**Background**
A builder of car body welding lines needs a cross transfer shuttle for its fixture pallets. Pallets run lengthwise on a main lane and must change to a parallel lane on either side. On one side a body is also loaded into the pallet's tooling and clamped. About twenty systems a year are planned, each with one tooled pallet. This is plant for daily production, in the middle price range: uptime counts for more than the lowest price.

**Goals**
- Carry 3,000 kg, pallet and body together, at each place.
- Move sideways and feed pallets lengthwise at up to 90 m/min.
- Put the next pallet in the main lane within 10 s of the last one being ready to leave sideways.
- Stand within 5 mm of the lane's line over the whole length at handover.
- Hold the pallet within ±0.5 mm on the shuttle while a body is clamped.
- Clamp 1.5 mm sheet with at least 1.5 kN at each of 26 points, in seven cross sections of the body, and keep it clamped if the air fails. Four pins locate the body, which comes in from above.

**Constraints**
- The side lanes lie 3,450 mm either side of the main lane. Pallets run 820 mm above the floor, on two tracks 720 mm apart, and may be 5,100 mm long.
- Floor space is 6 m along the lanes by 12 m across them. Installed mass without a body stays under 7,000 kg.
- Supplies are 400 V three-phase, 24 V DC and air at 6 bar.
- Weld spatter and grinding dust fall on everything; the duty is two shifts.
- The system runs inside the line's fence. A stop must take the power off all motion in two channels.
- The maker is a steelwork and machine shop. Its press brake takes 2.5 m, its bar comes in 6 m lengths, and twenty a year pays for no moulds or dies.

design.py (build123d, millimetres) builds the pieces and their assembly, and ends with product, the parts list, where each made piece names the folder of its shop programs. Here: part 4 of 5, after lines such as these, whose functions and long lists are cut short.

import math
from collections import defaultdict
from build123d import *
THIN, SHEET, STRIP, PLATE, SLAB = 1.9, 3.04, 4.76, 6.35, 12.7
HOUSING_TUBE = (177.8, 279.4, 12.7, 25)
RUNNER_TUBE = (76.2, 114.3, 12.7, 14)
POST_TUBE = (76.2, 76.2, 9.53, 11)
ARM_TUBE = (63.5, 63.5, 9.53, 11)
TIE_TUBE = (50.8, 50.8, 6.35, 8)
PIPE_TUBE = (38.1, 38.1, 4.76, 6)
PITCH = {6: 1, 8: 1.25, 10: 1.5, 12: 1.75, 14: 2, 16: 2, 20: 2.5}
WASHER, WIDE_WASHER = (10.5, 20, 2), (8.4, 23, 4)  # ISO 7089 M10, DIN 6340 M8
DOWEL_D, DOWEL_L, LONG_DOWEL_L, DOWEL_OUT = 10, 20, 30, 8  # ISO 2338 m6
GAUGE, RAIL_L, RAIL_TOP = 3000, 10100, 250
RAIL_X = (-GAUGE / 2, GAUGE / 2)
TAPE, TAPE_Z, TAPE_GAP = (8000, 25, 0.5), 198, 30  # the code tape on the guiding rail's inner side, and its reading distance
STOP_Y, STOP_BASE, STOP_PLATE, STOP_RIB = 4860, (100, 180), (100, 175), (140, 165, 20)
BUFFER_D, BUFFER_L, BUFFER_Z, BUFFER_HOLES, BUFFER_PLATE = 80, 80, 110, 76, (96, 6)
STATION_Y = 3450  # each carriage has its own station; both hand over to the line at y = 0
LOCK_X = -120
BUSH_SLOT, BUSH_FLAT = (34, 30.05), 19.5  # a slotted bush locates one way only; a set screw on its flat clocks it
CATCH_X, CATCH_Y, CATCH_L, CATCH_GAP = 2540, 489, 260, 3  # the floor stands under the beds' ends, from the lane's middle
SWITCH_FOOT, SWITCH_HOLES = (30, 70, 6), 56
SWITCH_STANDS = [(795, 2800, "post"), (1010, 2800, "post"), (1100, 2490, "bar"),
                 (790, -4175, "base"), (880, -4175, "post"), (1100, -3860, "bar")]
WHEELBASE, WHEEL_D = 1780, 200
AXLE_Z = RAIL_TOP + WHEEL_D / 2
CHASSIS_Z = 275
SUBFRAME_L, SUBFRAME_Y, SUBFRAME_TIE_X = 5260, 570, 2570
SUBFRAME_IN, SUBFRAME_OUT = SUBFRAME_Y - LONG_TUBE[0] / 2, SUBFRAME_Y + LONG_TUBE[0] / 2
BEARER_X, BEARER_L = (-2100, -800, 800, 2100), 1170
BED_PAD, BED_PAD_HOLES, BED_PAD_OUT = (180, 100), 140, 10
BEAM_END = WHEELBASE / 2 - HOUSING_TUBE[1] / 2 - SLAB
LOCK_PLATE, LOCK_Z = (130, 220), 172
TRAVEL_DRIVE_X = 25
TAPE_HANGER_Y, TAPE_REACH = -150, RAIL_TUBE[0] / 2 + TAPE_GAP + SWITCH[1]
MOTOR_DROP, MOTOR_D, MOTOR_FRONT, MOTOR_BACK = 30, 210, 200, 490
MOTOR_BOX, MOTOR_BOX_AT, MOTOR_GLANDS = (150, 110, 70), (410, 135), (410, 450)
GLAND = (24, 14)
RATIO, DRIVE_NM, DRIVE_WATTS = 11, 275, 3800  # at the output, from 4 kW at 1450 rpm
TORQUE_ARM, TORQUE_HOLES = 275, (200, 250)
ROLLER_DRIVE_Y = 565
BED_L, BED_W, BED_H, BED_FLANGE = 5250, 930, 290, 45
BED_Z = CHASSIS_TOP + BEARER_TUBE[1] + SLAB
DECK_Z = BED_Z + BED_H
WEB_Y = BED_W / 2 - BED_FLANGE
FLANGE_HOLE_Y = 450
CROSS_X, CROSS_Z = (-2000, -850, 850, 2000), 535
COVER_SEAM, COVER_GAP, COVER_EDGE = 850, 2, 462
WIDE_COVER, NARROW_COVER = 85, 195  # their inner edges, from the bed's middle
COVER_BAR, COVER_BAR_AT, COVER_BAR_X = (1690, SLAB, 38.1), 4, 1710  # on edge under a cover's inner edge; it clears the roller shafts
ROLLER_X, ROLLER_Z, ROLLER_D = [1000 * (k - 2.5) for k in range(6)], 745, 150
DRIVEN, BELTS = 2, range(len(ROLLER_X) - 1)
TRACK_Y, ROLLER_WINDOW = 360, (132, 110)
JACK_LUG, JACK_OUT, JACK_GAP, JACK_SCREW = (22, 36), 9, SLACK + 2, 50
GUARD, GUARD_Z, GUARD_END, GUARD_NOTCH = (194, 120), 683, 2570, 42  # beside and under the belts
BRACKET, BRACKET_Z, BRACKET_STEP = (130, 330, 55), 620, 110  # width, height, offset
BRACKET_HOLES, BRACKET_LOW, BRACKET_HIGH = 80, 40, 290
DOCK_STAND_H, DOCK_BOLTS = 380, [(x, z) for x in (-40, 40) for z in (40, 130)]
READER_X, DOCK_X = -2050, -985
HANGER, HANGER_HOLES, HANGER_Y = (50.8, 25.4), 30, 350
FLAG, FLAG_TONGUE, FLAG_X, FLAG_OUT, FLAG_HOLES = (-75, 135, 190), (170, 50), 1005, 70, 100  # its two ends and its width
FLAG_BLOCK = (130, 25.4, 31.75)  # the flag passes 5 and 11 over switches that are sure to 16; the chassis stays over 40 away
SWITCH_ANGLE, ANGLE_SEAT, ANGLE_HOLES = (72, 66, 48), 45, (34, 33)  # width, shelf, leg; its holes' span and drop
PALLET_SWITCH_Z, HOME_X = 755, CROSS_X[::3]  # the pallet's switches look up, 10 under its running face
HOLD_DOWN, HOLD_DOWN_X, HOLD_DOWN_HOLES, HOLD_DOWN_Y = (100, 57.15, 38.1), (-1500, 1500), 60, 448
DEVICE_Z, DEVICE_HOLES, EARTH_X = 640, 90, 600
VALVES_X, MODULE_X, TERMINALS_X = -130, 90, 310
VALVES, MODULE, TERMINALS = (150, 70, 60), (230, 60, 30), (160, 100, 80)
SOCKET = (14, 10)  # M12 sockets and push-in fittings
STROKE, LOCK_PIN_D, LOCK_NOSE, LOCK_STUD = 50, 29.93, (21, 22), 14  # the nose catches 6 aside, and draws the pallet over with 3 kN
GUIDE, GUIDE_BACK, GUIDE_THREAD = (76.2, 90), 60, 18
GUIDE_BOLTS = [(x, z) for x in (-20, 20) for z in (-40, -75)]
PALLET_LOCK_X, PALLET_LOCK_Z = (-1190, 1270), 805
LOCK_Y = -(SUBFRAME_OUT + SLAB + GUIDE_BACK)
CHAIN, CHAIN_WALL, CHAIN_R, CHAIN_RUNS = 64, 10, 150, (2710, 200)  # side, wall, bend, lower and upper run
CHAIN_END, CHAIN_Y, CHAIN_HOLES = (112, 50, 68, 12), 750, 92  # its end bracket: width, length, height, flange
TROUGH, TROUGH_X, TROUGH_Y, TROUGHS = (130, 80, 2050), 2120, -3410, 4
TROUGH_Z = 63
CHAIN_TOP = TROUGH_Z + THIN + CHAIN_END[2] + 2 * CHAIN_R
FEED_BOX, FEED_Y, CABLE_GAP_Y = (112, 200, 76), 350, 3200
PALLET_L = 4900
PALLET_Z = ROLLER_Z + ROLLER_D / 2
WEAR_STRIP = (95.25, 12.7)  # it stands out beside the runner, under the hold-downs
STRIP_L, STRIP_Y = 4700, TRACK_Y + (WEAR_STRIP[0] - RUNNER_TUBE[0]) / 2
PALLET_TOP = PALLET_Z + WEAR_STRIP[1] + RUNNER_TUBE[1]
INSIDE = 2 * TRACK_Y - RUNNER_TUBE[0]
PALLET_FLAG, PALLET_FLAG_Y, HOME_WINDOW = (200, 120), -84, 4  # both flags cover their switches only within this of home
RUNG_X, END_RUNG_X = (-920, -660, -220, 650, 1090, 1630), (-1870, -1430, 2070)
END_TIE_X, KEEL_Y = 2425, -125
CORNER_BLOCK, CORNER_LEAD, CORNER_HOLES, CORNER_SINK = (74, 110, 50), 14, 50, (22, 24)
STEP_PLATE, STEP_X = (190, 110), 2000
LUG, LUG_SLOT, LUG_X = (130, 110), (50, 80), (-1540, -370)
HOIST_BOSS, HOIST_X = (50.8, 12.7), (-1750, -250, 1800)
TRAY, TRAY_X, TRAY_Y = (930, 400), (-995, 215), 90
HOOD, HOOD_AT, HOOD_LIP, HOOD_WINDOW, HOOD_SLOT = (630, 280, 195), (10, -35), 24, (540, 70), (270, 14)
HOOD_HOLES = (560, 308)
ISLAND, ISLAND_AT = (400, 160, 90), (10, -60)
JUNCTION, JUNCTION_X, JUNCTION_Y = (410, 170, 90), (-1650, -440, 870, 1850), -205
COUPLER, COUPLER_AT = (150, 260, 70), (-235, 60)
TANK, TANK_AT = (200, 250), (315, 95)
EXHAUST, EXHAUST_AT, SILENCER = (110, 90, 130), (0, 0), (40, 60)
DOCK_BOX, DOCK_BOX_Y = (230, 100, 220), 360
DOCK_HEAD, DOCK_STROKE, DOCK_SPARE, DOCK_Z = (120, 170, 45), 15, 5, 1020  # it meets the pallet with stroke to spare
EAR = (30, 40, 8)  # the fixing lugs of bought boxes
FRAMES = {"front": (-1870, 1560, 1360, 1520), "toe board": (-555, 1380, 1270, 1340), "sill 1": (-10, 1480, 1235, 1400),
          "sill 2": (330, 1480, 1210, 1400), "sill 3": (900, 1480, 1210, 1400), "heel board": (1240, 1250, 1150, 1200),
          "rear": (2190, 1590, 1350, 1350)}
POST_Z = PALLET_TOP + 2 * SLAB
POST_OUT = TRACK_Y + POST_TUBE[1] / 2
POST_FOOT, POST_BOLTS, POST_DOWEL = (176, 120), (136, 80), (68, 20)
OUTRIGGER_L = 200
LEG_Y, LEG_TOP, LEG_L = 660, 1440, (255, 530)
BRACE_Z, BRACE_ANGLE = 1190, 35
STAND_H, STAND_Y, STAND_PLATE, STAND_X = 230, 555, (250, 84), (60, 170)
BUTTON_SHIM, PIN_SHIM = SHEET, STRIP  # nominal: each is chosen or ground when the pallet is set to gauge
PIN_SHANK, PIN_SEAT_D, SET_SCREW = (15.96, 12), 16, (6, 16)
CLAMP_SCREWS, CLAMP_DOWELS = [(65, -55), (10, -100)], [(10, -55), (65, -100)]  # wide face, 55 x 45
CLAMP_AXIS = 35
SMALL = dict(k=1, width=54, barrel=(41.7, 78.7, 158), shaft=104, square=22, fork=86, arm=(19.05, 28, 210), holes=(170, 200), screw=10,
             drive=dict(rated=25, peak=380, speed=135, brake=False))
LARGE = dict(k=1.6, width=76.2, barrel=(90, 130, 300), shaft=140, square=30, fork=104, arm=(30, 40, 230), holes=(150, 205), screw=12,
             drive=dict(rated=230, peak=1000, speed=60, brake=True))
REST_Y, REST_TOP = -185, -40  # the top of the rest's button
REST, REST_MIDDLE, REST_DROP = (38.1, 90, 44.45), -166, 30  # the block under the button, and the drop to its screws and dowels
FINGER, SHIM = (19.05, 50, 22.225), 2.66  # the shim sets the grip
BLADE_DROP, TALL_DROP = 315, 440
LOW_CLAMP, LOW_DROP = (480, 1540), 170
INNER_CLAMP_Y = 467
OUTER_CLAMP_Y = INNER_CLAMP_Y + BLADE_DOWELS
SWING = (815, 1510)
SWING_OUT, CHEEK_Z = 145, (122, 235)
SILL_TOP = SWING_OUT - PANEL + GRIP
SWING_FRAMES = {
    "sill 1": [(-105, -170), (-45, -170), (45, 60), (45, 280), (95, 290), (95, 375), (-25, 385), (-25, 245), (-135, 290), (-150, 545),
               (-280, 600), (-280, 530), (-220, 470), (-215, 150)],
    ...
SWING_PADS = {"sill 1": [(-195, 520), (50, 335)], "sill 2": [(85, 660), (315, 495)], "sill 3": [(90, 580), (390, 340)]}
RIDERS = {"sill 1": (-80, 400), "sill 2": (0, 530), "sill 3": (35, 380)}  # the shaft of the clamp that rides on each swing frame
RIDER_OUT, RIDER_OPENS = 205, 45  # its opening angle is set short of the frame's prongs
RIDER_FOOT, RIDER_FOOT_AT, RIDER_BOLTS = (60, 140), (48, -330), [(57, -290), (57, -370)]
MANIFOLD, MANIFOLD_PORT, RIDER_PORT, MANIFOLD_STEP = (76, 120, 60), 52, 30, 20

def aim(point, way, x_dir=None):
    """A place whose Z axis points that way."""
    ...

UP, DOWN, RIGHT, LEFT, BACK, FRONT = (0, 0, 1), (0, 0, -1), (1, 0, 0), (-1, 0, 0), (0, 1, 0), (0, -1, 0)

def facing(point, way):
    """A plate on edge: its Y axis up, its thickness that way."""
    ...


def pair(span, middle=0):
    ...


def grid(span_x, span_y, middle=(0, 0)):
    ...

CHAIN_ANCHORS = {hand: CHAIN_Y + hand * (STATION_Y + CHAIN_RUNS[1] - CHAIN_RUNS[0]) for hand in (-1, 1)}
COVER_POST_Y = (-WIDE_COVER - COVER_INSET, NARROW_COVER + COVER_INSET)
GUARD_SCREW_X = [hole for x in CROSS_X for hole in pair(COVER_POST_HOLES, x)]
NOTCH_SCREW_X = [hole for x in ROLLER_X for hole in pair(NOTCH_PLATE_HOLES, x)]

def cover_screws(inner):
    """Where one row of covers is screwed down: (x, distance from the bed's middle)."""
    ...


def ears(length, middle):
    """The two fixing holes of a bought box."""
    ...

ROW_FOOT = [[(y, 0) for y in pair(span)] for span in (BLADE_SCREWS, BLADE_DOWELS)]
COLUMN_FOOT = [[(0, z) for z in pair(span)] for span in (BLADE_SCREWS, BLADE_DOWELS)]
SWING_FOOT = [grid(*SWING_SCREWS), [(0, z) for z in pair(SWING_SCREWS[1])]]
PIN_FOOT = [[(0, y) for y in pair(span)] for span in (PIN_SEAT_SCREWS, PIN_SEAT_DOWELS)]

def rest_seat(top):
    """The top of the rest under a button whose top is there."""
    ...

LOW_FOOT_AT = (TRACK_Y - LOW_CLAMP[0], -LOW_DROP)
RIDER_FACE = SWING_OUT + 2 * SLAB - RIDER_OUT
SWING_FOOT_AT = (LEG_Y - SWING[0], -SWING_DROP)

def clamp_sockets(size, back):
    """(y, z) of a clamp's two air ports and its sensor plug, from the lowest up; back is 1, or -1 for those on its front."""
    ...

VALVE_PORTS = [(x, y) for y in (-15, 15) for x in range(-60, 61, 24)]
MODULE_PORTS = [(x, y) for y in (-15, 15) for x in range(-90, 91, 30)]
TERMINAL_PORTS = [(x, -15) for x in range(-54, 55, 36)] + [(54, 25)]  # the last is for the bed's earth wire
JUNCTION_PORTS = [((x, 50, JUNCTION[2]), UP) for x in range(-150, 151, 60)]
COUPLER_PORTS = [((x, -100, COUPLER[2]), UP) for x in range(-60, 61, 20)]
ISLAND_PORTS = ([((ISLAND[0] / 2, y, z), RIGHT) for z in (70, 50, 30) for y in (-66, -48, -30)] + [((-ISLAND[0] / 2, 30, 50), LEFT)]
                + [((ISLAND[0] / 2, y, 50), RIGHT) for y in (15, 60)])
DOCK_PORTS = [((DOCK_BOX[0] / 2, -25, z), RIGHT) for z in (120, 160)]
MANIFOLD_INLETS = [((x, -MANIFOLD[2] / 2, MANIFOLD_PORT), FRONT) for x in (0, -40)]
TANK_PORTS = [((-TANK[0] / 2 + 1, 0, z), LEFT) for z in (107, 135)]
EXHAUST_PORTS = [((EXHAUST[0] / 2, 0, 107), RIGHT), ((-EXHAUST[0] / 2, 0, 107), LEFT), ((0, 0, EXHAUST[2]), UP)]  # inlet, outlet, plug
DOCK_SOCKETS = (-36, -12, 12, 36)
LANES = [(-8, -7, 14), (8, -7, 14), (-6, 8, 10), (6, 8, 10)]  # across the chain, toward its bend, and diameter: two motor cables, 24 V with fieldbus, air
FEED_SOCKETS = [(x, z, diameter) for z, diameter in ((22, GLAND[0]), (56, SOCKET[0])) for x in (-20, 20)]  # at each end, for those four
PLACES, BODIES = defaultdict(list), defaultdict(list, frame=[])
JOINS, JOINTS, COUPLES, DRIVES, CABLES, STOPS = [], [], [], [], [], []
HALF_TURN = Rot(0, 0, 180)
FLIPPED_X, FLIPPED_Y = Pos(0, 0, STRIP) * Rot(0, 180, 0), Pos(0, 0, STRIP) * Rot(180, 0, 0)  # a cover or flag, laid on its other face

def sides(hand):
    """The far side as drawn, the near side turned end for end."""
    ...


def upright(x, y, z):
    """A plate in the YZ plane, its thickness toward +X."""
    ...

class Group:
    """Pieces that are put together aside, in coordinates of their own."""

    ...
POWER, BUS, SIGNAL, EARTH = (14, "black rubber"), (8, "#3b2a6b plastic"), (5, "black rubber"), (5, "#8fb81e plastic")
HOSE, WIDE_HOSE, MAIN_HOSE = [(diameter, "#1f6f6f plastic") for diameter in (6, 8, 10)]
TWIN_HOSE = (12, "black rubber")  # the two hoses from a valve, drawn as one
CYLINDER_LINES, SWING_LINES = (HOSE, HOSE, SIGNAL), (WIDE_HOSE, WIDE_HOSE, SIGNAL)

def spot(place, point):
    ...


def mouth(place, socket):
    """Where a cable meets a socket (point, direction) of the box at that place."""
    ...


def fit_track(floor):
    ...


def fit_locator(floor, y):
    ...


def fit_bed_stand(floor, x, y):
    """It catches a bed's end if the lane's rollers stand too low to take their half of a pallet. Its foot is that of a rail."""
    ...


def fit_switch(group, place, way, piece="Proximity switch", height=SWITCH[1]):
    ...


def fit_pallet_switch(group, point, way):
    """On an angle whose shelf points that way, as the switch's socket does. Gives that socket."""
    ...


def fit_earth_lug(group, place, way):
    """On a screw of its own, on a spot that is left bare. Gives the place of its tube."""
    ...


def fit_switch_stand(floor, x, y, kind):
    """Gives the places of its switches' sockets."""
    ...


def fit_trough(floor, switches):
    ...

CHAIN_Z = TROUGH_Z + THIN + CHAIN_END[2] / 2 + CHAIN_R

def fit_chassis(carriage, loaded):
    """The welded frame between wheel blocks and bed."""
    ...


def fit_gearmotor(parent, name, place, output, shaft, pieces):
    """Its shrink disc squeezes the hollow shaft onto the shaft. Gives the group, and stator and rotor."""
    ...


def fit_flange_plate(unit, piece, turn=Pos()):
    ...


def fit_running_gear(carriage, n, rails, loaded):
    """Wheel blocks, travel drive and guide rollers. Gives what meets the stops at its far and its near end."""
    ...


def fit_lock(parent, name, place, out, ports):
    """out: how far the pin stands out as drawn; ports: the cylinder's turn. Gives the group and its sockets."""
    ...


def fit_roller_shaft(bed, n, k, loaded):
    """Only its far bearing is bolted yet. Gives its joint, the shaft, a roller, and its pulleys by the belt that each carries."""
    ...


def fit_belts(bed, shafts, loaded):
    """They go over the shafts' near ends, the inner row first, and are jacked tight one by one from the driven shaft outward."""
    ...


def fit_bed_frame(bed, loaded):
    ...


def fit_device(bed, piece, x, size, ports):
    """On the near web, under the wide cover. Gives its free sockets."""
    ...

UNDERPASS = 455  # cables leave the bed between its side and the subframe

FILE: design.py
def fit_bed(carriage, n, loaded):
    """The roller bed with its drive, locks and wiring. Gives the driven rollers' joint, a roller and the motor."""
    bed = carriage.part(f"bed {n}")
    fit_bed_frame(bed, loaded)
    free = {HOSE: fit_device(bed, "Valve block", VALVES_X, VALVES, VALVE_PORTS), SIGNAL: fit_device(bed, "IO module", MODULE_X, MODULE, MODULE_PORTS),
            POWER: fit_device(bed, "Terminal box", TERMINALS_X, TERMINALS, TERMINAL_PORTS)}
    first_lane, lane_pitch = {SIGNAL: -326, HOSE: -254, POWER: -165}, {SIGNAL: 5, HOSE: 7, POWER: 15}
    earth, lug = free[POWER].pop(), fit_earth_lug(bed, aim((EARTH_X, -WEB_Y, DEVICE_Z), BACK, LEFT), BACK)
    bed.cable(EARTH, [earth, (earth[0], earth[1] + 25, earth[2]), (lug[0] - 60, earth[1] + 25, earth[2]), (lug[0] - 60, *lug[1:]), lug])

    def lane(kind, x=None):
        """From a free socket to a lane of its own along the bed, and along that to x."""
        start = free[kind].pop()
        y = first_lane[kind] + lane_pitch[kind] * len(free[kind])
        return [start, (start[0], y, start[2])] + ([] if x is None else [(x, y, start[2])])

    def under(kind, x):
        way = lane(kind, x)
        return way + [(*way[-1][:2], UNDERPASS)]

    for x, side in zip(PALLET_LOCK_X, ("left", "right")):
        lock, sockets = fit_lock(bed, f"{side} pallet lock {n}", Pos(x, TRACK_Y, PALLET_LOCK_Z), STROKE * loaded, 0)
        sensor = spot(Pos(x, TRACK_Y, PALLET_LOCK_Z), fit_pallet_switch(lock, (-GUIDE[0] / 2, 0, PALLET_SWITCH_Z - PALLET_LOCK_Z), LEFT))
        bed.take(lock, UP, 220)
        bed.screw("Screw M10x20", [(x + hole, WEB_Y + PLATE, PALLET_LOCK_Z + z) for hole, z in GUIDE_BOLTS], BACK, 70)
        for kind, socket in zip(CYLINDER_LINES, sockets):
            way = lane(kind, x)
            bed.cable(kind, way + [(x, 0, way[-1][2]), (x, NARROW_COVER, socket[2]), socket])
        beside = sensor[0] - 25
        way = lane(SIGNAL, beside)
        bed.cable(SIGNAL, way + [(beside, TRACK_Y, way[-1][2]), (beside, *sensor[1:]), sensor])
    for x in HOME_X:
        sensor = fit_pallet_switch(bed, (x, COVER_POST_Y[0] + SLAB / 2, PALLET_SWITCH_Z), BACK)
        beside = x - math.copysign(SWITCH_ANGLE[0], x)
        way = lane(SIGNAL, beside)
        bed.cable(SIGNAL, way + [(beside, 0, way[-1][2]), (beside, 0, sensor[2]), (x, 0, sensor[2]), sensor])
    guard_y = COVER_POST_Y[0] - SLAB / 2
    for piece in ("Left guard", "Middle guard", "Right guard"):
        bed.put(piece, Pos(0, guard_y, GUARD_Z))
    bed.screw("Cover screw", [(hole, guard_y - THIN, ROLLER_Z) for hole in GUARD_SCREW_X], FRONT, 30)
    shafts = [fit_roller_shaft(bed, n, k, loaded) for k in range(len(ROLLER_X))]
    fit_belts(bed, shafts, loaded)
    bed.put("Notch plate", [facing((along, guard_y - THIN, ROLLER_Z), FRONT) for along in ROLLER_X])
    bed.screw("Cover screw", [(hole, guard_y, ROLLER_Z) for hole in NOTCH_SCREW_X], BACK, 30)
    (rollers, shaft, roller, _), x = shafts[DRIVEN], ROLLER_X[DRIVEN]
    bed.put("Torque spacer", [aim((x + reach, -WEB_Y - PLATE, ROLLER_Z), FRONT) for reach in TORQUE_HOLES], FRONT, 60)
    unit, motor = fit_gearmotor(bed, f"roller motor {n}", aim((x, -ROLLER_DRIVE_Y, ROLLER_Z), FRONT, RIGHT), rollers, shaft,
                                ("Roller gear case", "Roller motor stator", "Roller motor brake", "Roller motor cowl"))
    fit_flange_plate(unit, "Torque arm")
    bed.take(unit, FRONT)
    bed.screw("Screw M12x35", [(x + reach, -WEB_Y, ROLLER_Z) for reach in TORQUE_HOLES], BACK)
    for piece, inner, middle, turns in (("Narrow end cover", NARROW_COVER, COVER_BAR_X, [Pos(), FLIPPED_X]), ("Narrow middle cover", NARROW_COVER, 0, [Pos()]),
                                        ("Wide end cover", WIDE_COVER, COVER_BAR_X, [FLIPPED_Y, HALF_TURN]), ("Wide middle cover", WIDE_COVER, 0, [FLIPPED_Y])):
        for turn in turns:
            lid = bed.part(f"{piece.lower()} {len(PLACES[piece]) + 1}")
            cover = lid.put(piece, Pos(0, 0, DECK_Z) * turn)
            bar_x, bar_y, _ = spot(turn, (middle, inner + COVER_BAR_AT, 0))
            lid.put("Cover bar", Pos(bar_x, bar_y, DECK_Z), DOWN, weld=cover)
            bed.take(lid, UP, 150)
    bed.screw("Cover screw", [(hole_x, hand * y, DECK_Z + STRIP) for hand, inner in ((-1, WIDE_COVER), (1, NARROW_COVER)) for hole_x, y in cover_screws(inner)])

    gland_out = MOTOR_BOX[1] / 2 + GLAND[1]
    for kind, along in zip((POWER, SIGNAL), MOTOR_GLANDS):  # motor with brake, and encoder
        gland = (x - along, -ROLLER_DRIVE_Y - MOTOR_BOX_AT[1], ROLLER_Z - MOTOR_DROP - gland_out)
        bed.cable(kind, under(kind, gland[0]) + [(*gland[:2], UNDERPASS), gland])
        hand, gland_x = 1 if loaded else -1, TRAVEL_DRIVE_X + MOTOR_BOX_AT[1]
        gland = (gland_x, WHEELBASE / 2 + hand * along, AXLE_Z + hand * MOTOR_DROP + gland_out)
        rise = [(gland_x, BEAM_END, UNDERPASS), (gland_x, gland[1] - 200, gland[2] + 60), (*gland[:2], gland[2] + 60)] if loaded else [(*gland[:2], UNDERPASS)]
        bed.cable(kind, lane(kind) + [(gland_x, NARROW_COVER, UNDERPASS), *rise, gland])
    if loaded:
        outside = WEB_Y + PLATE + BRACKET[2]
        reader = bed.part("reader bracket")
        reader.put("Reader bracket", Pos(READER_X, -WEB_Y - PLATE, BRACKET_Z) * HALF_TURN)
        socket = fit_switch(reader, aim((READER_X, -outside, BRACKET_Z + BRACKET_HIGH), BACK, UP), BACK, "Code reader")
        bed.take(reader, FRONT, 120)
        bed.screw("Screw M6x14", [(hole, -WEB_Y - 2 * PLATE, BRACKET_Z + BRACKET_LOW) for hole in pair(BRACKET_HOLES, READER_X)], FRONT, 80)
        beside, low = READER_X + BRACKET[0], socket[2] - 40
        bed.cable(SIGNAL, under(SIGNAL, beside) + [(beside, -outside, UNDERPASS), (beside, -outside, low), (*socket[:2], low), socket])
        dock = bed.part("docking stand")
        stand = facing((DOCK_X, outside, BRACKET_Z), BACK)
        dock.put("Docking stand", stand)
        seat = facing((DOCK_X, outside, BRACKET_Z + BRACKET_HIGH), FRONT)
        docking = dock.joint("docking", "slide", (DOCK_X, outside - DOCK_HEAD[2], DOCK_Z), BACK, range=[0, DOCK_STROKE])
        head = [dock.copy("Docking head", seat), dock.copy("Docking plate", seat, docking)]
        dock.step(head, FRONT)
        dock.screw("Screw M6x25", [spot(stand, (hole, BRACKET_HIGH, SLAB)) for hole in pair(SWITCH_HOLES)], BACK)
        bed.screw("Docking spacer", [spot(stand, (*hole, -BRACKET[2])) for hole in DOCK_BOLTS], BACK)
        bed.take(dock, BACK, 120)
        bed.screw("Bolt M12x75", [spot(stand, (*hole, -BRACKET[2] - PLATE)) for hole in DOCK_BOLTS], FRONT, 100)
        DRIVES.append({"joint": docking, "by": head, "rated": 580, "peak": 960, "speed": 50})
        STOPS.extend({"joint": docking, "at": end, "between": [head[1], other]} for end, other in ((0, "Docking box-1"), (DOCK_STROKE, head[0])))
        for kind, line, port in zip((HOSE, HOSE, HOSE, SIGNAL), (HOSE, HOSE, MAIN_HOSE, SIGNAL), DOCK_SOCKETS):  # out, in, the pallet's air, its 24 V and fieldbus
            port += DOCK_X
            bed.cable(line, under(kind, port) + [(port, outside + 50, UNDERPASS), (port, outside + 50, DOCK_Z), (port, outside + SOCKET[1], DOCK_Z)])
    valves = free[HOSE].pop()
    way = lane(SIGNAL)
    bed.cable(SIGNAL, [way[0], (way[0][0], first_lane[HOSE], way[0][2]), (valves[0], first_lane[HOSE], valves[2]), valves])
    carriage.take(bed, UP, 400)
    pads = [(hole, y, BED_Z + PLATE) for pad in (BEARER_X if loaded else RAIL_X) for hole, y in grid(BED_PAD_HOLES, 2 * FLANGE_HOLE_Y, (pad, 0))]
    carriage.screw("Screw M10x20", pads, UP, 30)
    return rollers, roller, motor, lane


def fit_drag_chain(floor, carriage, hand, lane):
    """The chain between its brackets, drawn as one thick cable, and the lines in it"""
    anchor, half = CHAIN_ANCHORS[hand], hand * CHAIN_END[1] / 2

    def loop(x, radius):
        bend = CHAIN_Y + hand * CHAIN_RUNS[1]
        points = [(x, bend, CHAIN_Z - radius), (x, bend + hand * radius, CHAIN_Z), (x, bend, CHAIN_Z + radius), (x, CHAIN_Y + half, CHAIN_Z + radius)]
        return [[floor.body, [x, anchor + half, CHAIN_Z - radius], (0, hand, 0)],
                *([carriage.body, carriage.point(point), way] for point, way in zip(points, ((0, hand, 0), UP, (0, -hand, 0), (0, -hand, 0))))]

    CABLES.append({"d": CHAIN, "finish": "#e4e4e4 plastic", "through": loop(TROUGH_X, CHAIN_R)})
    for k, ((across, inward, diameter), kind, look) in enumerate(zip(LANES, (POWER, POWER, SIGNAL, HOSE), (POWER, POWER, BUS, HOSE))):
        x, radius, (plug_x, plug_z, _) = TROUGH_X + across, CHAIN_R - inward, FEED_SOCKETS[k]
        out, up, high = CHAIN_Y - hand * (85 - across), TROUGH_X + 140 + 20 * k, CHAIN_Z + radius
        way = lane(kind, up)
        plug = [floor.body, [TROUGH_X + plug_x, FEED_Y + hand * (FEED_BOX[1] / 2 + SOCKET[1]), TROUGH_Z + THIN + plug_z], (0, hand, 0)]
        inside = carriage.run([(x, CHAIN_Y - half, high), (x, out, high), (up, out, UNDERPASS), (up, way[-1][1], UNDERPASS), *way[::-1]], 3.4 * diameter)
        CABLES.append({"d": diameter, "finish": look[1], "through": [plug, *loop(x, radius), *inside]})


def fit_carriage(floor, n, hand, rails):
    """hand: 1 for the loaded carriage at the far station, -1 for the bare one."""
    name, loaded = f"carriage {n}", hand > 0
    carriage = floor.part(name, Pos(0, hand * STATION_Y, 0), name)
    reach = sorted(hand * end for end in (OVERTRAVEL, -TRAVEL))
    JOINTS.append({"name": f"travel {n}", "type": "slide", "on": "frame", "moves": name, "at": carriage.point((RAIL_X[0], 0, RAIL_TOP)), "axis": BACK,
                   "range": reach, "lifts_off": True})
    fit_chassis(carriage, loaded)
    lock, sockets = fit_lock(carriage, f"floor lock {n}", aim((LOCK_X, LOCK_Y, LOCK_Z), DOWN, LEFT), 0, -90)
    carriage.take(lock, FRONT, 100)
    carriage.screw("Screw M10x25", [(LOCK_X + x, -SUBFRAME_OUT, LOCK_Z - z) for x, z in GUIDE_BOLTS], BACK)
    reader = fit_switch(carriage, aim((RAIL_X[0] + TAPE_REACH, TAPE_HANGER_Y, TAPE_Z), LEFT, DOWN), LEFT, "Tape reader")
    noses = fit_running_gear(carriage, n, {x: rails[x, hand] for x in RAIL_X}, loaded)
    rollers, roller, motor, lane = fit_bed(carriage, n, loaded)
    for k, (kind, socket) in enumerate(zip(CYLINDER_LINES, sockets)):
        way, out = lane(kind), LOCK_X + LOCK_PLATE[0] / 2 + 20 + 12 * k
        carriage.cable(kind, way + [(*way[-1][:2], UNDERPASS), (way[-1][0], -WEB_Y, UNDERPASS), (out, LOCK_Y, UNDERPASS), (out, *socket[1:]), socket])
    way, low = lane(SIGNAL, reader[0]), reader[2] + 22
    carriage.cable(SIGNAL, way + [(*way[-1][:2], low), (*reader[:2], low), reader])
    flag_z = CHASSIS_Z - FLAG_BLOCK[2] - STRIP
    carriage.put("Switch flag", Pos(FLAG_X, -SUBFRAME_Y - FLAG_OUT, flag_z) * (Pos() if loaded else FLIPPED_Y), DOWN, 60)
    carriage.screw("Screw M6x14", [(x, -SUBFRAME_Y, flag_z) for x in pair(FLAG_HOLES, FLAG_X)], DOWN)
    carriage.put("Chain plate", Pos(CROSS_X[-1], HANGER_Y, CHAIN_TOP), BACK, 400)
    carriage.screw("Screw M8x25", [(x, HANGER_Y, CHAIN_TOP) for x in pair(HANGER_HOLES, CROSS_X[-1])], DOWN)
    carriage.put("Chain bracket", aim((TROUGH_X, CHAIN_Y, CHAIN_TOP), DOWN, RIGHT), DOWN, 60)
    carriage.screw("Screw M6x25", [(x, CHAIN_Y, CHAIN_TOP + SLAB) for x in pair(CHAIN_HOLES, TROUGH_X)])
    floor.take(carriage, UP, 400)
    fit_drag_chain(floor, carriage, hand, lane)
    return carriage, noses, rollers, roller, motor


def fit_hold_downs(floor, carriage):
    for hand in (-1, 1):
        way = (0, hand, 0)
        hooks = [carriage.at * sides(hand) * Pos(x, COVER_EDGE, DECK_Z + STRIP) for x in HOLD_DOWN_X]
        bolts = [spot(hook, (x, HOLD_DOWN_Y - COVER_EDGE, 0))[:2] for hook in hooks for x in pair(HOLD_DOWN_HOLES)]
        floor.put("Hold down", hooks, way, 80, carriage.body)
        floor.put("Lock nut M12", [aim((*bolt, DECK_Z - PLATE), DOWN, RIGHT) for bolt in bolts], way, 60, carriage.body)
        floor.screw("Screw M12x65", [(*bolt, DECK_Z + STRIP + HOLD_DOWN[2]) for bolt in bolts], UP, 120, carriage.body)


TOP_SPEED = 1500  # 90 m/min: 54 Hz on a travel motor, 72 Hz on a roller motor
PULL = round(1000 * DRIVE_WATTS / TOP_SPEED)  # N, continuous, of either drive at that speed
CARRIAGE_HALF = WHEELBASE / 2 + HOUSING_TUBE[1] / 2
OVERTRAVEL = round(STOP_Y - BUFFER_L - STATION_Y - CARRIAGE_HALF, 1)
TRAVEL = round(2 * (STATION_Y - CARRIAGE_HALF) - SLAB - BUFFER_L, 1)  # to the buffers between the carriages


def put_blade(unit, size, hand, piece):
    return unit.put(piece, upright(hand * (size["width"] + SLAB) / 2 - SLAB / 2, 0, 0))


def fit_toggle_clamp(unit, size, hand, plate, pieces, turn, axis, reach):
    """A clamp on its blade, which lies on the hand side of it. Gives its joint."""
    half = size["width"] / 2
    joint = unit.joint(unit.name.removesuffix(" unit"), "hinge", (0, 0, 0), axis, range=[0, reach])
    first, second = [aim((hand * (half - DOWEL_OUT), y * size["k"], z * size["k"]), (hand, 0, 0)) for y, z in CLAMP_DOWELS]
    unit.put("Dowel", first, (-hand, 0, 0), 30, press=plate)
    clamp = [unit.copy(pieces[0], Pos()), unit.copy(pieces[1], Rot(turn, 0, 0), joint)]
    unit.step(clamp, (-hand, 0, 0), 60)
    unit.put("Dowel", second, (hand, 0, 0), 30, press=clamp[0])  # driven through the slot into the clamp's H7 hole, with retaining compound
    unit.screw(f"Screw M{size['screw']}x25", [(hand * (half + SLAB), y * size["k"], z * size["k"]) for y, z in CLAMP_SCREWS], (hand, 0, 0))
    DRIVES.append({"joint": joint, "by": clamp, **size["drive"]})
    return joint


def fit_buttons(group, points, way=UP):
    group.screw("Button shim", points, way)
    group.screw("Rest button", [Vector(point) + Vector(way) * BUTTON_SHIM for point in points], way)


def fit_rest(unit, plate, face, out, top):
    """A rest with its button, whose top is there. face: the x of the blade's face, which looks toward out along X."""
    way, seat, middle = (out, 0, 0), rest_seat(top), face + out * REST[0] / 2
    screws, dowels = ([(REST_MIDDLE + y, seat - REST_DROP) for y, _ in holes] for holes in ROW_FOOT)
    unit.put("Dowel", [aim((face + out * (DOWEL_OUT - DOWEL_L), *hole), way) for hole in dowels], way, 30, press=plate)
    unit.put("Rest", Pos(middle, REST_MIDDLE, seat), way, 60)
    unit.screw("Screw M8x50", [(face + out * REST[0], *hole) for hole in screws], way)
    fit_buttons(unit, [(middle, REST_Y, seat)])


def fit_finger_clamp(unit, hand, plate, body, reach):
    """A small clamp with its rest and finger."""
    half = SMALL["arm"][1] / 2
    fit_rest(unit, plate, hand * SMALL["width"] / 2, -hand, REST_TOP)
    joint = fit_toggle_clamp(unit, SMALL, hand, plate, (body, "Clamp arm"), 0, LEFT, reach)
    unit.put("Shim", Pos(0, REST_Y, -half - SHIM), FRONT, 60, joint)
    unit.put("Finger", Pos(0, REST_Y, -half - SHIM), FRONT, 60, joint)
    unit.screw("Screw M8x40", [(0, -y, half) for y in SMALL["holes"]], UP, 60, joint)


def fit_blade_foot(frame, unit, place, plate, foot, middle, toward):
    """Dowels a clamp unit to its tube and screws it on. middle: of the foot, on the tube's face; toward: the tube's side along X; both in the unit."""
    face = aim(middle, (toward, 0, 0), BACK)
    unit.put("Dowel", [face * Pos(*hole, DOWEL_OUT - DOWEL_L) for hole in foot[1]], (toward, 0, 0), 30, press=plate)
    away = tuple(unit.way((-toward, 0, 0)))
    frame.take(unit, away, 100)
    frame.screw("Screw M8x25", [spot(place * face, (*hole, -SLAB)) for hole in foot[0]], away, 100)


def fit_small_clamp(frame, name, face, pivot, back, blade_piece, foot, foot_at, body="Clamp body"):
    """face: the x at which its blade is screwed on; back: 1 if the clamp's back looks to +Y. Gives its sockets."""
    side = math.copysign(1, face)
    place = Pos(face + side * (SLAB + SMALL["width"] / 2), *pivot) * sides(back)
    unit, hand = frame.part(name + " unit", place), -side * back
    plate = put_blade(unit, SMALL, hand, blade_piece)
    fit_finger_clamp(unit, hand, plate, body, 135)
    fit_blade_foot(frame, unit, place, plate, foot, (hand * (SMALL["width"] / 2 + SLAB), *foot_at), hand)
    return [spot(place, (0, y + SOCKET[1], z)) for y, z in clamp_sockets(SMALL, 1)]


def fit_rider(swing, name, key, side):
    """The clamp on a swing frame, which reaches through it to a cross member's flange. Gives its lines as far as the swing's axis."""
    x, height = RIDERS[key]
    place = Pos(side * x, RIDER_OUT, height)
    unit = swing.part(name + " unit", place)
    plate = put_blade(unit, SMALL, side, "Rider blade")
    unit.put("Rider foot", aim((0, RIDER_FACE - SLAB * (side < 0), 0), (0, -side, 0), (side, 0, 0)), FRONT, weld=plate)
    fit_finger_clamp(unit, side, plate, "Clamp body", RIDER_OPENS)
    swing.take(unit, BACK)
    swing.screw("Screw M10x25", [spot(place, (side * hole, RIDER_FACE, z)) for hole, z in RIDER_BOLTS], BACK, 160)
    leads = []
    for k, (kind, (y, z)) in enumerate(zip(CYLINDER_LINES, clamp_sockets(SMALL, 1))):
        socket, out, beside = spot(place, (0, y + SOCKET[1], z)), RIDER_OUT + 110 + 8 * k, side * (140 + 8 * k)
        leads.append(swing.run([socket, (socket[0], out, socket[2]), (socket[0], out, 0), (beside, out, 0), (beside, 60, 0)], 3.4 * kind[0]))
    return leads


def fit_swing_clamp(frame, name, key, side):
    outside = key == "sill 1"  # this one hangs on the blade's outer face
    face = POST_TUBE[0] / 2
    place = Pos((face + SLAB + LARGE["width"] / 2) * outside, side * SWING[0], SWING[1]) * sides(side)
    unit, hand, arm_face = frame.part(name + " unit", place), -side if outside else side, LARGE["arm"][0] / 2
    carrier = put_blade(unit, LARGE, hand, "Swing blade")
    fit_rest(unit, carrier, hand * (LARGE["width"] / 2 + SLAB), hand, SILL_TOP)
    joint = fit_toggle_clamp(unit, LARGE, hand, carrier, ("Swing clamp body", "Swing clamp arm"), -90, RIGHT, 90)
    swing = unit.part(name + " frame", body=joint)
    plane = aim((0, SWING_OUT + SLAB * (side > 0), 0), (0, -side, 0), (side, 0, 0))
    plate = swing.put({"sill 1": "Front", "sill 2": "Middle", "sill 3": "Rear"}[key] + " swing frame", plane)
    swing.put("Cheek", [upright(x, 0, 0) for x in (-arm_face - SLAB, arm_face)], FRONT, weld=plate)
    fit_buttons(swing, [(side * x, SWING_OUT, z) for x, z in SWING_PADS[key]], FRONT)
    leads = fit_rider(swing, name.replace("swing", "rider"), key, side)
    unit.take(swing, BACK, 250)
    unit.screw("Bolt M12x75", [(hand * (arm_face + SLAB), 0, reach) for reach in LARGE["holes"]], (hand, 0, 0), 100, joint)
    unit.screw("Lock nut M12", [(-hand * (arm_face + SLAB), 0, reach) for reach in LARGE["holes"]], (-hand, 0, 0), 60, joint)
    fit_blade_foot(frame, unit, place, carrier, SWING_FOOT, (side * (face - place.position.X), *SWING_FOOT_AT), -side)
    port_y = side * (MANIFOLD[1] / 2 + SOCKET[1])
    own_x, rider_x = (TIE_TUBE[0] / 2 + port for port in (MANIFOLD_PORT, RIDER_PORT))
    for k, (own, kind, (y, z), lead) in enumerate(zip(SWING_LINES, CYLINDER_LINES, clamp_sockets(LARGE, -1), leads)):
        socket, level = spot(place, (0, y - SOCKET[1], z)), FRAMES[key][2] + (k - 1) * MANIFOLD_STEP
        out = socket[1] - side * (30 + 10 * (k == 1))
        frame.cable(own, [socket, (socket[0], out, socket[2]), (socket[0], out, level), (own_x, side * (LEG_Y + 45), level), (own_x, port_y, level)])
        clip = [spot(place, (side * (100 + 8 * k), -reach, -reach)) for reach in (70, 110)]  # the rider's lines flex across the swing's axis
        fixed = frame.run([*clip, (rider_x, side * INSIDE / 2, level), (rider_x, port_y, level)], 3.4 * kind[0])
        CABLES.append({"d": kind[0], "finish": kind[1], "through": lead + fixed})


def fit_body_pin(frame, flange, x, y, z):
    """Its seat is shimmed and shifted to gauge on the stand's flange, then reamed with that and dowelled."""
    screws, dowels = ([(x, y + hole) for _, hole in holes] for holes in PIN_FOOT)
    top = z + PIN_SHIM + SLAB
    frame.put("Pin shim", Pos(x, y, z))
    frame.put("Pin seat", Pos(x, y, z + PIN_SHIM))
    for piece, lift in (("Wide washer", 0), ("Screw M8x35", WIDE_WASHER[2])):
        frame.screw(piece, [(*hole, top + lift) for hole in screws])
    frame.put("Long dowel", [Pos(*hole, z - SLAB) for hole in dowels], UP, 60, press=flange)
    frame.screw("Body pin", [(x, y, top)])
    frame.screw("Set screw", [(x + PIN_SHANK[0] / 2 + SET_SCREW[1], y, top - SLAB / 2)], RIGHT, 30)


def weld_post_frame(frame, key):
    _, top, tie_z, arm_z = FRAMES[key]
    piece = {"front": "Front post", "rear": "Rear post", "toe board": "Toe post", "heel board": "Heel post"}.get(key, "Sill post")
    tie = frame.put("Post tie", Pos(0, 0, tie_z))
    tops = []
    for side in (-1, 1):
        y, out = side * TRACK_Y, (0, side, 0)
        column = frame.put(piece, Pos(0, y, (top + POST_Z) / 2), out, weld=tie)
        foot = frame.put("Post foot", sides(side) * Pos(0, TRACK_Y, POST_Z - SLAB), DOWN, weld=column)
        frame.put("Post cap", Pos(0, y, top), weld=column)
        if key in ("front", "sill 1"):
            for hand in (-1, 1):
                frame.put("Post rib", Pos(0, y, POST_Z) * sides(hand) * facing((POST_TUBE[0] / 2, SLAB / 2, 0), FRONT), (hand, 0, 0), weld=[column, foot])
        if key in SWING_FRAMES:
            middle = side * (TRACK_Y + LEG_Y) / 2
            arms = [frame.put("Sill arm", Pos(0, middle, arm_z), out, weld=column),
                    frame.put("Brace", Pos(0, middle, BRACE_Z) * sides(side) * Rot(BRACE_ANGLE, 0, 0), out, weld=column)]
            hanging = frame.put("Long leg" if side < 0 and key != "sill 2" else "Short leg", Pos(0, side * LEG_Y, LEG_TOP), out, weld=arms)
            frame.put("Post cap", Pos(0, side * LEG_Y, LEG_TOP), weld=hanging)
            continue
        arm = frame.put("Outrigger", sides(side) * Pos(0, POST_OUT, arm_z), out, weld=column)
        frame.put("Outrigger cap", facing((0, side * (POST_OUT + OUTRIGGER_L), arm_z), out), out, weld=arm)
        seat, stands = arm_z + ARM_TUBE[1] / 2, {"front": STAND_X, "rear": [0]}.get(key, [])
        if key == "front":
            arm, seat = frame.put("Stand plate", Pos(0, side * STAND_Y, seat), weld=arm), seat + SLAB
        for x, top_plate in zip(stands, ("Stand flange", "Stand top")):
            stand = frame.put("Stand", Pos(x, side * STAND_Y, seat + STAND_H / 2), weld=arm)
            tops.append((frame.put(top_plate, Pos(x, side * STAND_Y, seat + STAND_H), weld=stand), (x, side * STAND_Y, seat + STAND_H + SLAB)))
    for plate, point in tops:
        if plate.startswith("Stand flange"):
            fit_body_pin(frame, plate, *point)
        else:
            fit_buttons(frame, [point])


def fit_post_frame(pallet, key):
    """Two posts with their tie, clamps and hoses. Gives the places of its manifolds on the pallet."""
    x, _, tie_z, arm_z = FRAMES[key]
    frame = pallet.part(f"{key} frame", Pos(x, 0, 0))
    weld_post_frame(frame, key)
    clamp_side = 1 if key == "toe board" else -1
    manifolds = {}
    for hand in (-1, 1) if key in SWING_FRAMES else [clamp_side]:
        manifolds[hand] = facing((hand * TIE_TUBE[0] / 2, 0, tie_z), (hand, 0, 0))
        frame.put("Manifold" if hand == clamp_side else "Swing manifold", manifolds[hand], (hand, 0, 0))
        frame.screw("Screw M6x16", [spot(manifolds[hand], (*hole, EAR[2])) for hole in ears(MANIFOLD[1], (0, 0))], (hand, 0, 0), 100)
    port_x, port_y = TIE_TUBE[0] / 2 + MANIFOLD_PORT, MANIFOLD[1] / 2 + SOCKET[1]
    for side, word in ((-1, "near"), (1, "far")):
        name = f"{word} {key} clamp"
        back = {"front": -1, "rear": 1, "heel board": -side}.get(key, side)
        if key in SWING_FRAMES:
            sockets = fit_small_clamp(frame, name, -POST_TUBE[0] / 2, (side * LOW_CLAMP[0], LOW_CLAMP[1]), back, "Low blade", COLUMN_FOOT, LOW_FOOT_AT)
            fit_swing_clamp(frame, f"{word} {key} swing", key, side)
        else:
            axis = INNER_CLAMP_Y if key in ("heel board", "rear") else OUTER_CLAMP_Y
            drop, piece = (TALL_DROP, "Tall blade") if key == "rear" else (BLADE_DROP, "Clamp blade")
            sockets = fit_small_clamp(frame, name, clamp_side * ARM_TUBE[0] / 2, (side * axis - back * CLAMP_AXIS, arm_z + drop), back, piece,
                                      ROW_FOOT, (CLAMP_AXIS, -drop), "Front clamp body" if key == "front" else "Clamp body")
        for k, (kind, socket) in enumerate(zip(CYLINDER_LINES, sockets)):
            out, level = sockets[2][1] + back * (16 + 10 * k), tie_z + (1 - k) * MANIFOLD_STEP
            low = min(level, sockets[0][2] - 50 - k * MANIFOLD_STEP)
            frame.cable(kind, [socket, (socket[0], out, socket[2]), (socket[0], out, low), (socket[0], side * INSIDE / 2, low),
                               (clamp_side * port_x, 2 * side * port_y, level), (clamp_side * port_x, side * port_y, level)])
    pallet.take(frame, UP, 1600)
    for end, side in grid(2, 2):  # these screws come in from the side, under the clamps
        screws = [pallet.copy("Screw M12x25", Pos(x + end * POST_BOLTS[0] / 2, y, POST_Z)) for y in pair(POST_BOLTS[1], side * TRACK_Y)]
        pallet.steps.append({"put": screws, "path": [[0, 0, 30], [15 * end, 0, 0], [0, 250 * side, 0]]})
    return [Pos(x, 0, 0) * place for place in manifolds.values()]


def weld_pallet_base(pallet):
    rung_z, middle, underside = PALLET_TOP - POST_TUBE[1] / 2, PALLET_TOP - RUNNER_TUBE[1] / 2, PALLET_TOP - RUNNER_TUBE[1]
    keel = pallet.put("Keel", Pos(0, KEEL_Y, PALLET_TOP - POST_TUBE[1] - PIPE_TUBE[1] / 2))
    rungs = {x: name for piece, places in (("Rung", RUNG_X), ("End rung", END_RUNG_X))
             for x, name in zip(places, pallet.put(piece, [Pos(x, 0, rung_z) for x in places], weld=keel))}
    flags = [Pos(x - math.copysign(PALLET_FLAG[0] / 2 - HOME_WINDOW, x), PALLET_FLAG_Y, PALLET_Z) for x in HOME_X]
    pallet.put("Pallet flag", flags, DOWN, weld=keel)
    runners = {}
    for side, pieces in ((-1, ("Runner", "Wear strip")), (1, ("Locking runner", "Locking strip"))):
        y = side * TRACK_Y
        runner = runners[side] = pallet.put(pieces[0], Pos(0, y, middle), (0, side, 0), weld=list(rungs.values()))
        strip = pallet.put(pieces[1], Pos(0, side * STRIP_Y, PALLET_Z), DOWN, weld=runner)
        for end in (LEFT, RIGHT):
            pallet.put("Runner cap", facing((end[0] * PALLET_L / 2, y, middle), end), end, weld=runner)
            pallet.put("Strip nose", aim((end[0] * STRIP_L / 2, side * STRIP_Y, underside), DOWN, end), DOWN, weld=[runner, strip])
        pallet.put("Hoist boss", [aim((x, y + side * RUNNER_TUBE[0] / 2, middle), (0, side, 0)) for x in HOIST_X], (0, side, 0), weld=runner)
        pallet.put("Step plate", Pos(STEP_X, y, PALLET_TOP), weld=runner)
        pallet.put("Lashing lug", [Pos(x, y - side * LUG[1] / 8, PALLET_TOP) * sides(-side) for x in LUG_X], weld=runner)
    pallet.put("End tie", [Pos(x, 0, PALLET_TOP - RUNNER_TUBE[3] - PIPE_TUBE[1] / 2) for x in pair(2 * END_TIE_X)], weld=list(runners.values()))
    for piece, x in zip(("Valve tray", "Tank tray"), TRAY_X):
        pallet.put(piece, Pos(x, TRAY_Y, PALLET_TOP), weld=[name for at, name in rungs.items() if abs(at - x) < TRAY[0] / 2])
    seats = {side: [Pos(frame[0], 0, 0) * sides(side) * Pos(0, TRACK_Y, PALLET_TOP) for frame in FRAMES.values()] for side in runners}
    pads = {side: pallet.put("Post pad", seats[side], weld=runners[side]) for side in runners}
    for side in runners:
        dowels = pallet.put("Dowel", [seat * Pos(*POST_DOWEL, SLAB - DOWEL_L / 2) for seat in seats[side]], UP, 40)
        JOINS.extend([dowel, pad, "press"] for dowel, pad in zip(dowels, pads[side]))
    for piece, x in zip(("Lock bush", "Slotted bush"), PALLET_LOCK_X):
        pallet.put(piece, aim((x, TRACK_Y, underside), DOWN, RIGHT), DOWN, 40, glue=strip)
    pallet.screw("Set screw", [(PALLET_LOCK_X[1], TRACK_Y - BUSH_FLAT - SET_SCREW[1], PALLET_Z + WEAR_STRIP[1] / 2)], FRONT)
    fit_switch(pallet, aim((READER_X, -TRACK_Y - RUNNER_TUBE[0] / 2, BRACKET_Z + BRACKET_HIGH), FRONT, UP), FRONT, "Code tag")
    for end in (LEFT, RIGHT):
        blocks = [facing((end[0] * (PALLET_L / 2 + SLAB + CORNER_BLOCK[2]), y, middle), end) for y in pair(2 * TRACK_Y)]
        pallet.put("Corner block", blocks, end)
        for piece, lift in (("Washer", 0), ("Screw M10x40", WASHER[2])):
            pallet.screw(piece, [spot(block, (0, y, lift - CORNER_SINK[1])) for block in blocks for y in pair(CORNER_HOLES)], end, 80)
    return strip


def fit_box(pallet, piece, size, place, ports):
    pallet.put(piece, place)
    pallet.screw("Screw M8x20", [spot(place, (*hole, EAR[2])) for hole in ears(size[0], (0, 0))])
    return [mouth(place, port) for port in ports]


def arch(start, end, level):
    """From one upright socket over to another."""
    return [start, (*start[:2], level), (*end[:2], level), end]

def fit_pallet(floor, carriage):
    pallet = carriage.part("pallet", body="pallet")
    JOINTS.append({"name": "transfer", "type": "slide", "on": carriage.body, "moves": "pallet", "at": carriage.point((0, TRACK_Y, PALLET_Z)), "axis": RIGHT,
                   "lifts_off": True, "comes_out": True, "after": RELEASED})  # its range is that of the rollers that feed it
    strip = weld_pallet_base(pallet)
    valve_tray, tank_tray = [Pos(x, TRAY_Y, PALLET_TOP + SLAB) for x in TRAY_X]
    valves = fit_box(pallet, "Valve island", ISLAND, valve_tray * Pos(*ISLAND_AT), ISLAND_PORTS)
    pallet.put("Valve hood", valve_tray * Pos(*HOOD_AT), UP, 200)
    pallet.screw("Cover screw", [spot(valve_tray, (*hole, THIN)) for hole in grid(*HOOD_HOLES, HOOD_AT)])
    coupler = fit_box(pallet, "Bus coupler", COUPLER, tank_tray * Pos(*COUPLER_AT), COUPLER_PORTS)
    tank = fit_box(pallet, "Air tank", TANK, tank_tray * Pos(*TANK_AT), TANK_PORTS)
    exhaust = fit_box(pallet, "Exhaust valve", EXHAUST, tank_tray * Pos(*EXHAUST_AT), EXHAUST_PORTS)
    dock = fit_box(pallet, "Docking box", DOCK_BOX, Pos(DOCK_X, DOCK_BOX_Y, PALLET_TOP), DOCK_PORTS)
    junctions = {x: fit_box(pallet, "Junction box", JUNCTION, Pos(x, JUNCTION_Y, PALLET_TOP), JUNCTION_PORTS) for x in JUNCTION_X}
    manifolds = [place for key in FRAMES for place in fit_post_frame(pallet, key)]
    level = PALLET_TOP + JUNCTION[2] + 42
    for sockets in junctions.values():
        way = arch(sockets.pop(2), coupler.pop(0), level)
        pallet.cable(BUS, [*way[:2], (way[2][0], way[1][1], level), *way[2:]])
    for place, outlet in zip(manifolds, [valves[9], *valves[:9]]):
        hose, lead = [mouth(place, port) for port in MANIFOLD_INLETS]
        pallet.cable(TWIN_HOSE, [outlet, (hose[0], *outlet[1:]), (hose[0], outlet[1], outlet[2] + 66), (*hose[:2], hose[2] - 24), hose])
        sockets = junctions[min(junctions, key=lambda x: abs(x - lead[0]) + 200 * (x < 0))]
        pallet.cable(SIGNAL, arch(lead, sockets.pop(0), level))
    air_lane, turn_x = TRAY_Y + TANK_AT[1], FRAMES["toe board"][0] - POST_FOOT[0] / 2
    pallet.cable(MAIN_HOSE, [dock[1], (dock[1][0] + 60, *dock[1][1:]), (turn_x, air_lane + 60, tank[1][2]), (0, *tank[1][1:]), tank[1]])
    between = (tank[0][0] + exhaust[0][0]) / 2
    pallet.cable(MAIN_HOSE, [tank[0], (between, *tank[0][1:]), (between, *exhaust[0][1:]), exhaust[0]])
    pallet.cable(MAIN_HOSE, [exhaust[1], (turn_x + 300, *exhaust[1][1:]), (turn_x, *valves[11][1:]), valves[11]])
    pallet.cable(SIGNAL, arch(exhaust[2], coupler.pop(), exhaust[2][2] + 25))
    for start in (dock[0], valves[10]):
        end = coupler.pop()
        pallet.cable(BUS, [start, (start[0] + 60, *start[1:]), (turn_x, min(start[1], air_lane + 60), start[2]), (turn_x + 300, end[1], level), (*end[:2], level), end])
    floor.take(pallet, UP, 400)
    floor.steps[-1]["aside"] = {"Docking plate-1": [0, DOCK_STROKE, 0]}  # withdrawn while the pallet is lowered
    return strip


RELEASED = {"left pallet lock 1": -STROKE, "right pallet lock 1": -STROKE, "docking": DOCK_STROKE}


def rolled(length):
    """The degrees by which the rollers feed a pallet so far."""
    return round(math.degrees(2 * length / ROLLER_D))


def lay_out():
    """Places every copy, and gives the order of assembly."""
    floor = Group("shuttle", Pos(), "frame")
    rails, buffers = fit_track(floor)
    for y in pair(2 * STATION_Y):
        fit_locator(floor, y)
    for lane in (-STATION_Y, 0, STATION_Y):
        for x, y in grid(2 * CATCH_X, 2 * CATCH_Y, (0, lane)):
            fit_bed_stand(floor, x, y)
    fit_trough(floor, [socket for stand in SWITCH_STANDS for socket in fit_switch_stand(floor, *stand)])
    loaded, far, rollers, roller, motor = fit_carriage(floor, 1, 1, rails)
    bare, near, bare_rollers, _, bare_motor = fit_carriage(floor, 2, -1, rails)
    COUPLES.insert(0, {"follows": "transfer", "drive": rollers, "between": [fit_pallet(floor, loaded), roller], "friction": True})
    next(joint for joint in JOINTS if joint["name"] == rollers).update(range=[-rolled(BED_L), rolled(BED_L)], after=RELEASED)  # right off the bed, either way
    for carriage, joint, by in ((loaded, rollers, motor), (bare, bare_rollers, bare_motor)):
        fit_hold_downs(floor, carriage)
        DRIVES.append({"joint": joint, "by": by, "rated": round(PULL * ROLLER_D / 2000), "peak": DRIVE_NM, "speed": rolled(TOP_SPEED), "brake": True})
    for n, hand, own, other in ((1, 1, far, near), (2, -1, near, far)):
        STOPS.append({"joint": f"travel {n}", "at": hand * OVERTRAVEL, "between": [own[hand], buffers[RAIL_X[1], hand]]})
        STOPS.append({"joint": f"travel {n}", "at": -hand * TRAVEL, "between": [own[-hand], other[hand]]})
    return floor.steps


def every(*pieces):
    return [f"{piece}-{k + 1}" for piece in pieces for k in range(len(PLACES[piece]))]


def copies(piece, shape):
    return [place * shape for place in PLACES[piece]]


# Materials, finishes and the parts list

S235, S355, DC01, DX51D = "mild steel S235", "structural steel S355", "steel DC01", "galvanised steel DX51D"
C45, CRMO, CASE = "steel C45", "alloy steel 42CrMo4", "case-hardening steel 16MnCr5"
IRON, POM = "ductile iron", "acetal (POM)"
PALE, GREY, DARK, BLUE, CYAN = "#ececec paint", "#c6c6c6 paint", "#26262a paint", "#4f93cc paint", "#8fd0ee paint"
GREEN, RED, LILAC, SLATE, TAN = "#0f8a12 paint", "#c80c0c paint", "#b6b2d2 paint", "#8ca4be paint", "#e0b85c paint"
MAGENTA, PLUM, NAVY, BLACK, ZINC = "#8c0f8c paint", "#3c0a3e paint", "#1010b0 plastic", "blackened steel", "zinc steel"

MADE = {
    "Sole": (S235, PALE), "Sleeper": (S235, PALE), "Rail plate": (S235, PALE), "Rail": (S355, PALE), "Rail foot": (S355, PALE),
    "Rail head": (S355, PALE), "Buffer pad": (S235, BLUE), "Lock bush": (CASE, BLACK), "Slotted bush": (CASE, BLACK),
    "Rail cap": (S235, GREY), "Stop base": (S355, PALE), "Stop plate": (S355, PALE), "Stop rib": (S355, PALE),
    "Locator plate": (S235, LILAC), "Pedestal": (S235, LILAC), "Switch base": (S235, DARK), "Nut strip": (S235, DARK),
    "Switch post": (S235, BLUE), "Switch bar": (S235, BLUE), "Trough": (DX51D, PALE), "Feed trough": (DX51D, PALE),
    "Joint support": (S235, DARK), "Trough support": (S235, DARK), "Long tube": (S355, GREEN), "Long tube cap": (S235, BLUE),
    "Inner beam": (S355, GREEN), "Beam stub": (S355, GREEN), "Subframe tie": (S355, GREEN), "Bearer": (S355, GREEN),
    "Bearer cap": (S235, BLUE), "End beam": (S355, PALE), "Spine": (S355, PALE), "Spine arm": (S355, PALE), "Stool": (S355, PALE),
    "Bed pad": (S235, BLUE), "End flange": (S355, BLUE), "Guide plate": (S235, BLUE), "Guide boss": (S235, BLUE),
    "Lock plate": (S355, BLUE), "Motor lug": (S355, BLUE), "Motor plate": (S355, BLUE), "Torque arm": (S235, BLUE),
    "Torque spacer": (S235, BLACK), "Wheel housing": (S355, BLUE), "Housing lid": (S235, BLUE), "Pierced lid": (S235, BLUE),
    "Wheel": (IRON, DARK), "Idle axle": (CRMO, BLACK), "Driven axle": (CRMO, BLACK), "Axle spacer": (C45, BLACK),
    "Bearing cartridge": (C45, BLUE), "Scraper": (S235, BLUE), "Connecting shaft": (C45, PALE),
    "Roller shaft": (CRMO, CYAN), "Drive shaft": (CRMO, CYAN), "Roller": (C45, ZINC), "Left side": (S235, BLUE), "Right side": (S235, BLUE),
    "Idle side": (S235, BLUE), "Drive side": (S235, BLUE), "Bed end": (S235, BLUE), "Cleat": (S235, BLUE), "Cross member": (S355, BLUE),
    "Cover post": (S235, BLUE), "Cable bridge": (S235, BLUE), "Left guard": (DC01, BLUE), "Middle guard": (DC01, BLUE),
    "Right guard": (DC01, BLUE), "Wide end cover": (S235, GREY), "Wide middle cover": (S235, GREY), "Narrow end cover": (S235, GREY),
    "Narrow middle cover": (S235, GREY), "Slot cover": (S235, BLUE), "Tension plate": (S235, BLACK), "Reader bracket": (S235, BLUE),
    "Docking stand": (S235, BLUE), "Docking spacer": (S235, BLACK), "Hanger": (S235, BLUE), "Chain plate": (S235, ZINC),
    "Switch flag": (S235, BLACK), "Lock guide": (IRON, DARK), "Lock pin": (CASE, BLACK), "Runner": (S355, LILAC),
    "Locking runner": (S355, LILAC), "Wear strip": (S355, LILAC), "Locking strip": (S355, LILAC), "Runner cap": (S235, LILAC),
    "Corner block": (POM, NAVY), "Rung": (S355, LILAC), "End rung": (S355, TAN), "End tie": (S355, LILAC), "Keel": (S355, TAN),
    "Step plate": (S235, TAN), "Lashing lug": (S235, TAN), "Valve tray": (S235, LILAC), "Tank tray": (S235, LILAC),
    "Valve hood": (DC01, LILAC), "Post pad": (S235, LILAC), "Post foot": (S235, SLATE), "Front post": (S355, SLATE),
    "Rear post": (S355, SLATE), "Toe post": (S355, SLATE), "Heel post": (S355, SLATE), "Sill post": (S355, SLATE),
    "Post cap": (S235, SLATE), "Post rib": (S235, SLATE), "Post tie": (S355, SLATE), "Outrigger": (S355, SLATE),
    "Outrigger cap": (S235, SLATE), "Sill arm": (S355, SLATE), "Brace": (S355, SLATE), "Short leg": (S355, SLATE),
    "Long leg": (S355, SLATE), "Stand plate": (S235, DARK), "Stand": (S355, DARK), "Stand top": (S235, DARK), "Pin seat": (S235, DARK),
    "Rest button": (CRMO, BLACK), "Body pin": (CRMO, BLACK), "Clamp blade": (S355, BLACK), "Tall blade": (S355, BLACK),
    "Low blade": (S355, BLACK), "Rider blade": (S355, BLACK), "Rider foot": (S355, BLACK), "Rest": (S355, BLACK), "Shim": (S235, ZINC),
    "Finger": (CRMO, BLACK), "Swing blade": (S355, BLACK), "Cheek": (S355, MAGENTA), "Front swing frame": (S355, PLUM),
    "Middle swing frame": (S355, PLUM), "Rear swing frame": (S355, PLUM), "Flag arm": (S355, PALE), "Flag block": (S235, BLUE),
    "Tape hanger": (S235, BLUE), "Jack lug": (S235, BLUE), "Hold down": (S355, BLACK), "Switch angle": (S235, BLUE), "End cover": (S235, BLUE),
    "Strip nose": (S355, TAN), "Pallet flag": (S235, TAN), "Hoist boss": (S355, LILAC), "Stand flange": (S235, DARK),
    "Pin shim": (S235, ZINC), "Button shim": (S235, ZINC), "Catch tube": (S355, PALE), "Bed foot": (S235, BLUE),
    "Cover bar": (S235, GREY), "Notch plate": (S235, BLUE),
}


def thread(size, start, way, depth, male=False, pitch=None):
    return {"male": male, "d": size, "pitch": pitch or PITCH[size], "from": list(start), "to": list(Vector(start) + Vector(way) * depth)}


def bought(name, material, finish, grams, threads=()):
    return {"bought": name, "material": material, "finish": finish, "grams": grams, **({"threads": list(threads)} if threads else {})}


def back_threads(span, depth):
    return [thread(6, (x, 0, 0), UP, depth) for x in pair(span)]


def clamp_threads(size):
    return [thread(size["screw"], (hand * size["width"] / 2, y * size["k"], z * size["k"]), (-hand, 0, 0), 15) for hand in (-1, 1) for y, z in CLAMP_SCREWS]


GEARMOTOR = ("hollow-shaft helical-bevel gearbox with shrink disc, ratio 11, with motor 4 kW 400 V 8.4 A 1450 rpm, encoder "
             "and brake (sprung for 50 N m on travel, 20 N m on rollers)")
SMALL_CLAMP = "power clamp air cylinder with toggle, bore 50, 380 N m clamping, 1750 N m holding, with arm and sensor"
LARGE_CLAMP = ("pivot unit air cylinder with toggle, bore 100, 230 N m swinging, 1000 N m clamping, with end dampers, "
               "spring-applied rod brake, arm and sensor")
AIR_CYLINDER = "compact air cylinder ISO 21287, bore 63, stroke 50, with fittings and end switches"
DOCKING_UNIT = "twin-piston air cylinder, bore 32, stroke 20, with a floating docking plate for air, 24 V and fieldbus"
WHEEL_BEARING = "sealed spherical roller bearing BS2-2207-2RS, 35 x 72 x 28"
FLANGE_UNIT = "oval flanged bearing unit UCFL207-22, shaft 1 3/8 inch"
TYRE = "polyurethane press-on tyre 200 x 100, bore 160"
JAW_COUPLING = "flexible jaw coupling size 42 with clamping ring hubs, bores 1 3/8 inch, 450 N m rated, 900 N m peak"
CAM_FOLLOWER = "cam follower KR52 PP"
CRANE_BUFFER = "cellular polyurethane buffer 80 x 80 on a base plate"

# Cap screws are of class 12.9 and bolts of 10.9. Screws in tapped holes, guide roller nuts, lock pins and rest buttons are set with threadlocker.
BOUGHT = {
    **{f"Screw M{size}": {"bought": f"ISO4762 M{size}", "finish": BLACK}
       for size in ("6x12", "6x14", "6x16", "6x25", "8x16", "8x20", "8x25", "8x35", "8x40", "8x50", "8x90", "10x20", "10x25", "10x40",
                    "12x25", "12x35", "12x65")},
    **{f"Bolt M{size}": {"bought": f"ISO4017 M{size}", "finish": BLACK} for size in ("12x75", "14x40", "14x50")},
    **{f"Lock nut M{size}": {"bought": f"ISO7040 M{size}", "finish": BLACK} for size in (12, 14)},
    **{f"Nut M{size}": {"bought": f"ISO4032 M{size}", "finish": BLACK} for size in (8, 20)},
    "Levelling stud": {"bought": "ISO4017 M20x200", "finish": BLACK},
    "Jack screw": {"bought": f"ISO4017 M8x{JACK_SCREW}", "finish": BLACK},
    "Cover screw": {"bought": "ISO7380 M6x12"},
    "Trough screw": {"bought": "ISO7380 M6x10"},
    "Earth screw": {"bought": "ISO4762 M6x8", "finish": ZINC},
    "Countersunk screw": {"bought": "ISO10642 M6x20"},
    "Grub screw": {"bought": "ISO4026 M8x8"},
    "Set screw": {"bought": "ISO4026 M6x16"},
    "Washer": {"bought": "ISO7089 M10"},
    "Slot washer": {"bought": "ISO7089 M14", "finish": BLACK},
    "Dowel": {"bought": "ISO2338 10x20"},
    "Long dowel": {"bought": "ISO2338 10x30"},
    "Guide roller nut": {"bought": "ISO4035 M20x1.5"},
    "Wide washer": bought("thick hardened fixture washer DIN 6340 M8, 23 x 4", "hardened steel", BLACK, 11),
    "Locking ring": bought("keyless locking assembly (clamping ring) 1 3/8 inch x 60 x 20, 700 N m", "steel", BLACK, 250),
    "Coupling hub": bought(JAW_COUPLING, "steel", BLACK, 2300),
    "Coupling spider": bought(JAW_COUPLING, "polyurethane", "#e01010 plastic", 80),
    "Key": bought("parallel key DIN6885 A 12 x 8 x 90, steel C45", C45, "bright steel", 66),
    "Tyre": bought(TYRE, "polyurethane", "#c9a86a plastic", 1090),
    "Tyre band": bought(TYRE, "steel", "bright steel", 2030),
    "Bearing inner ring": bought(WHEEL_BEARING, "bearing steel 100Cr6", "bright steel", 160),
    "Bearing outer ring": bought(WHEEL_BEARING, "bearing steel 100Cr6", "bright steel", 360),
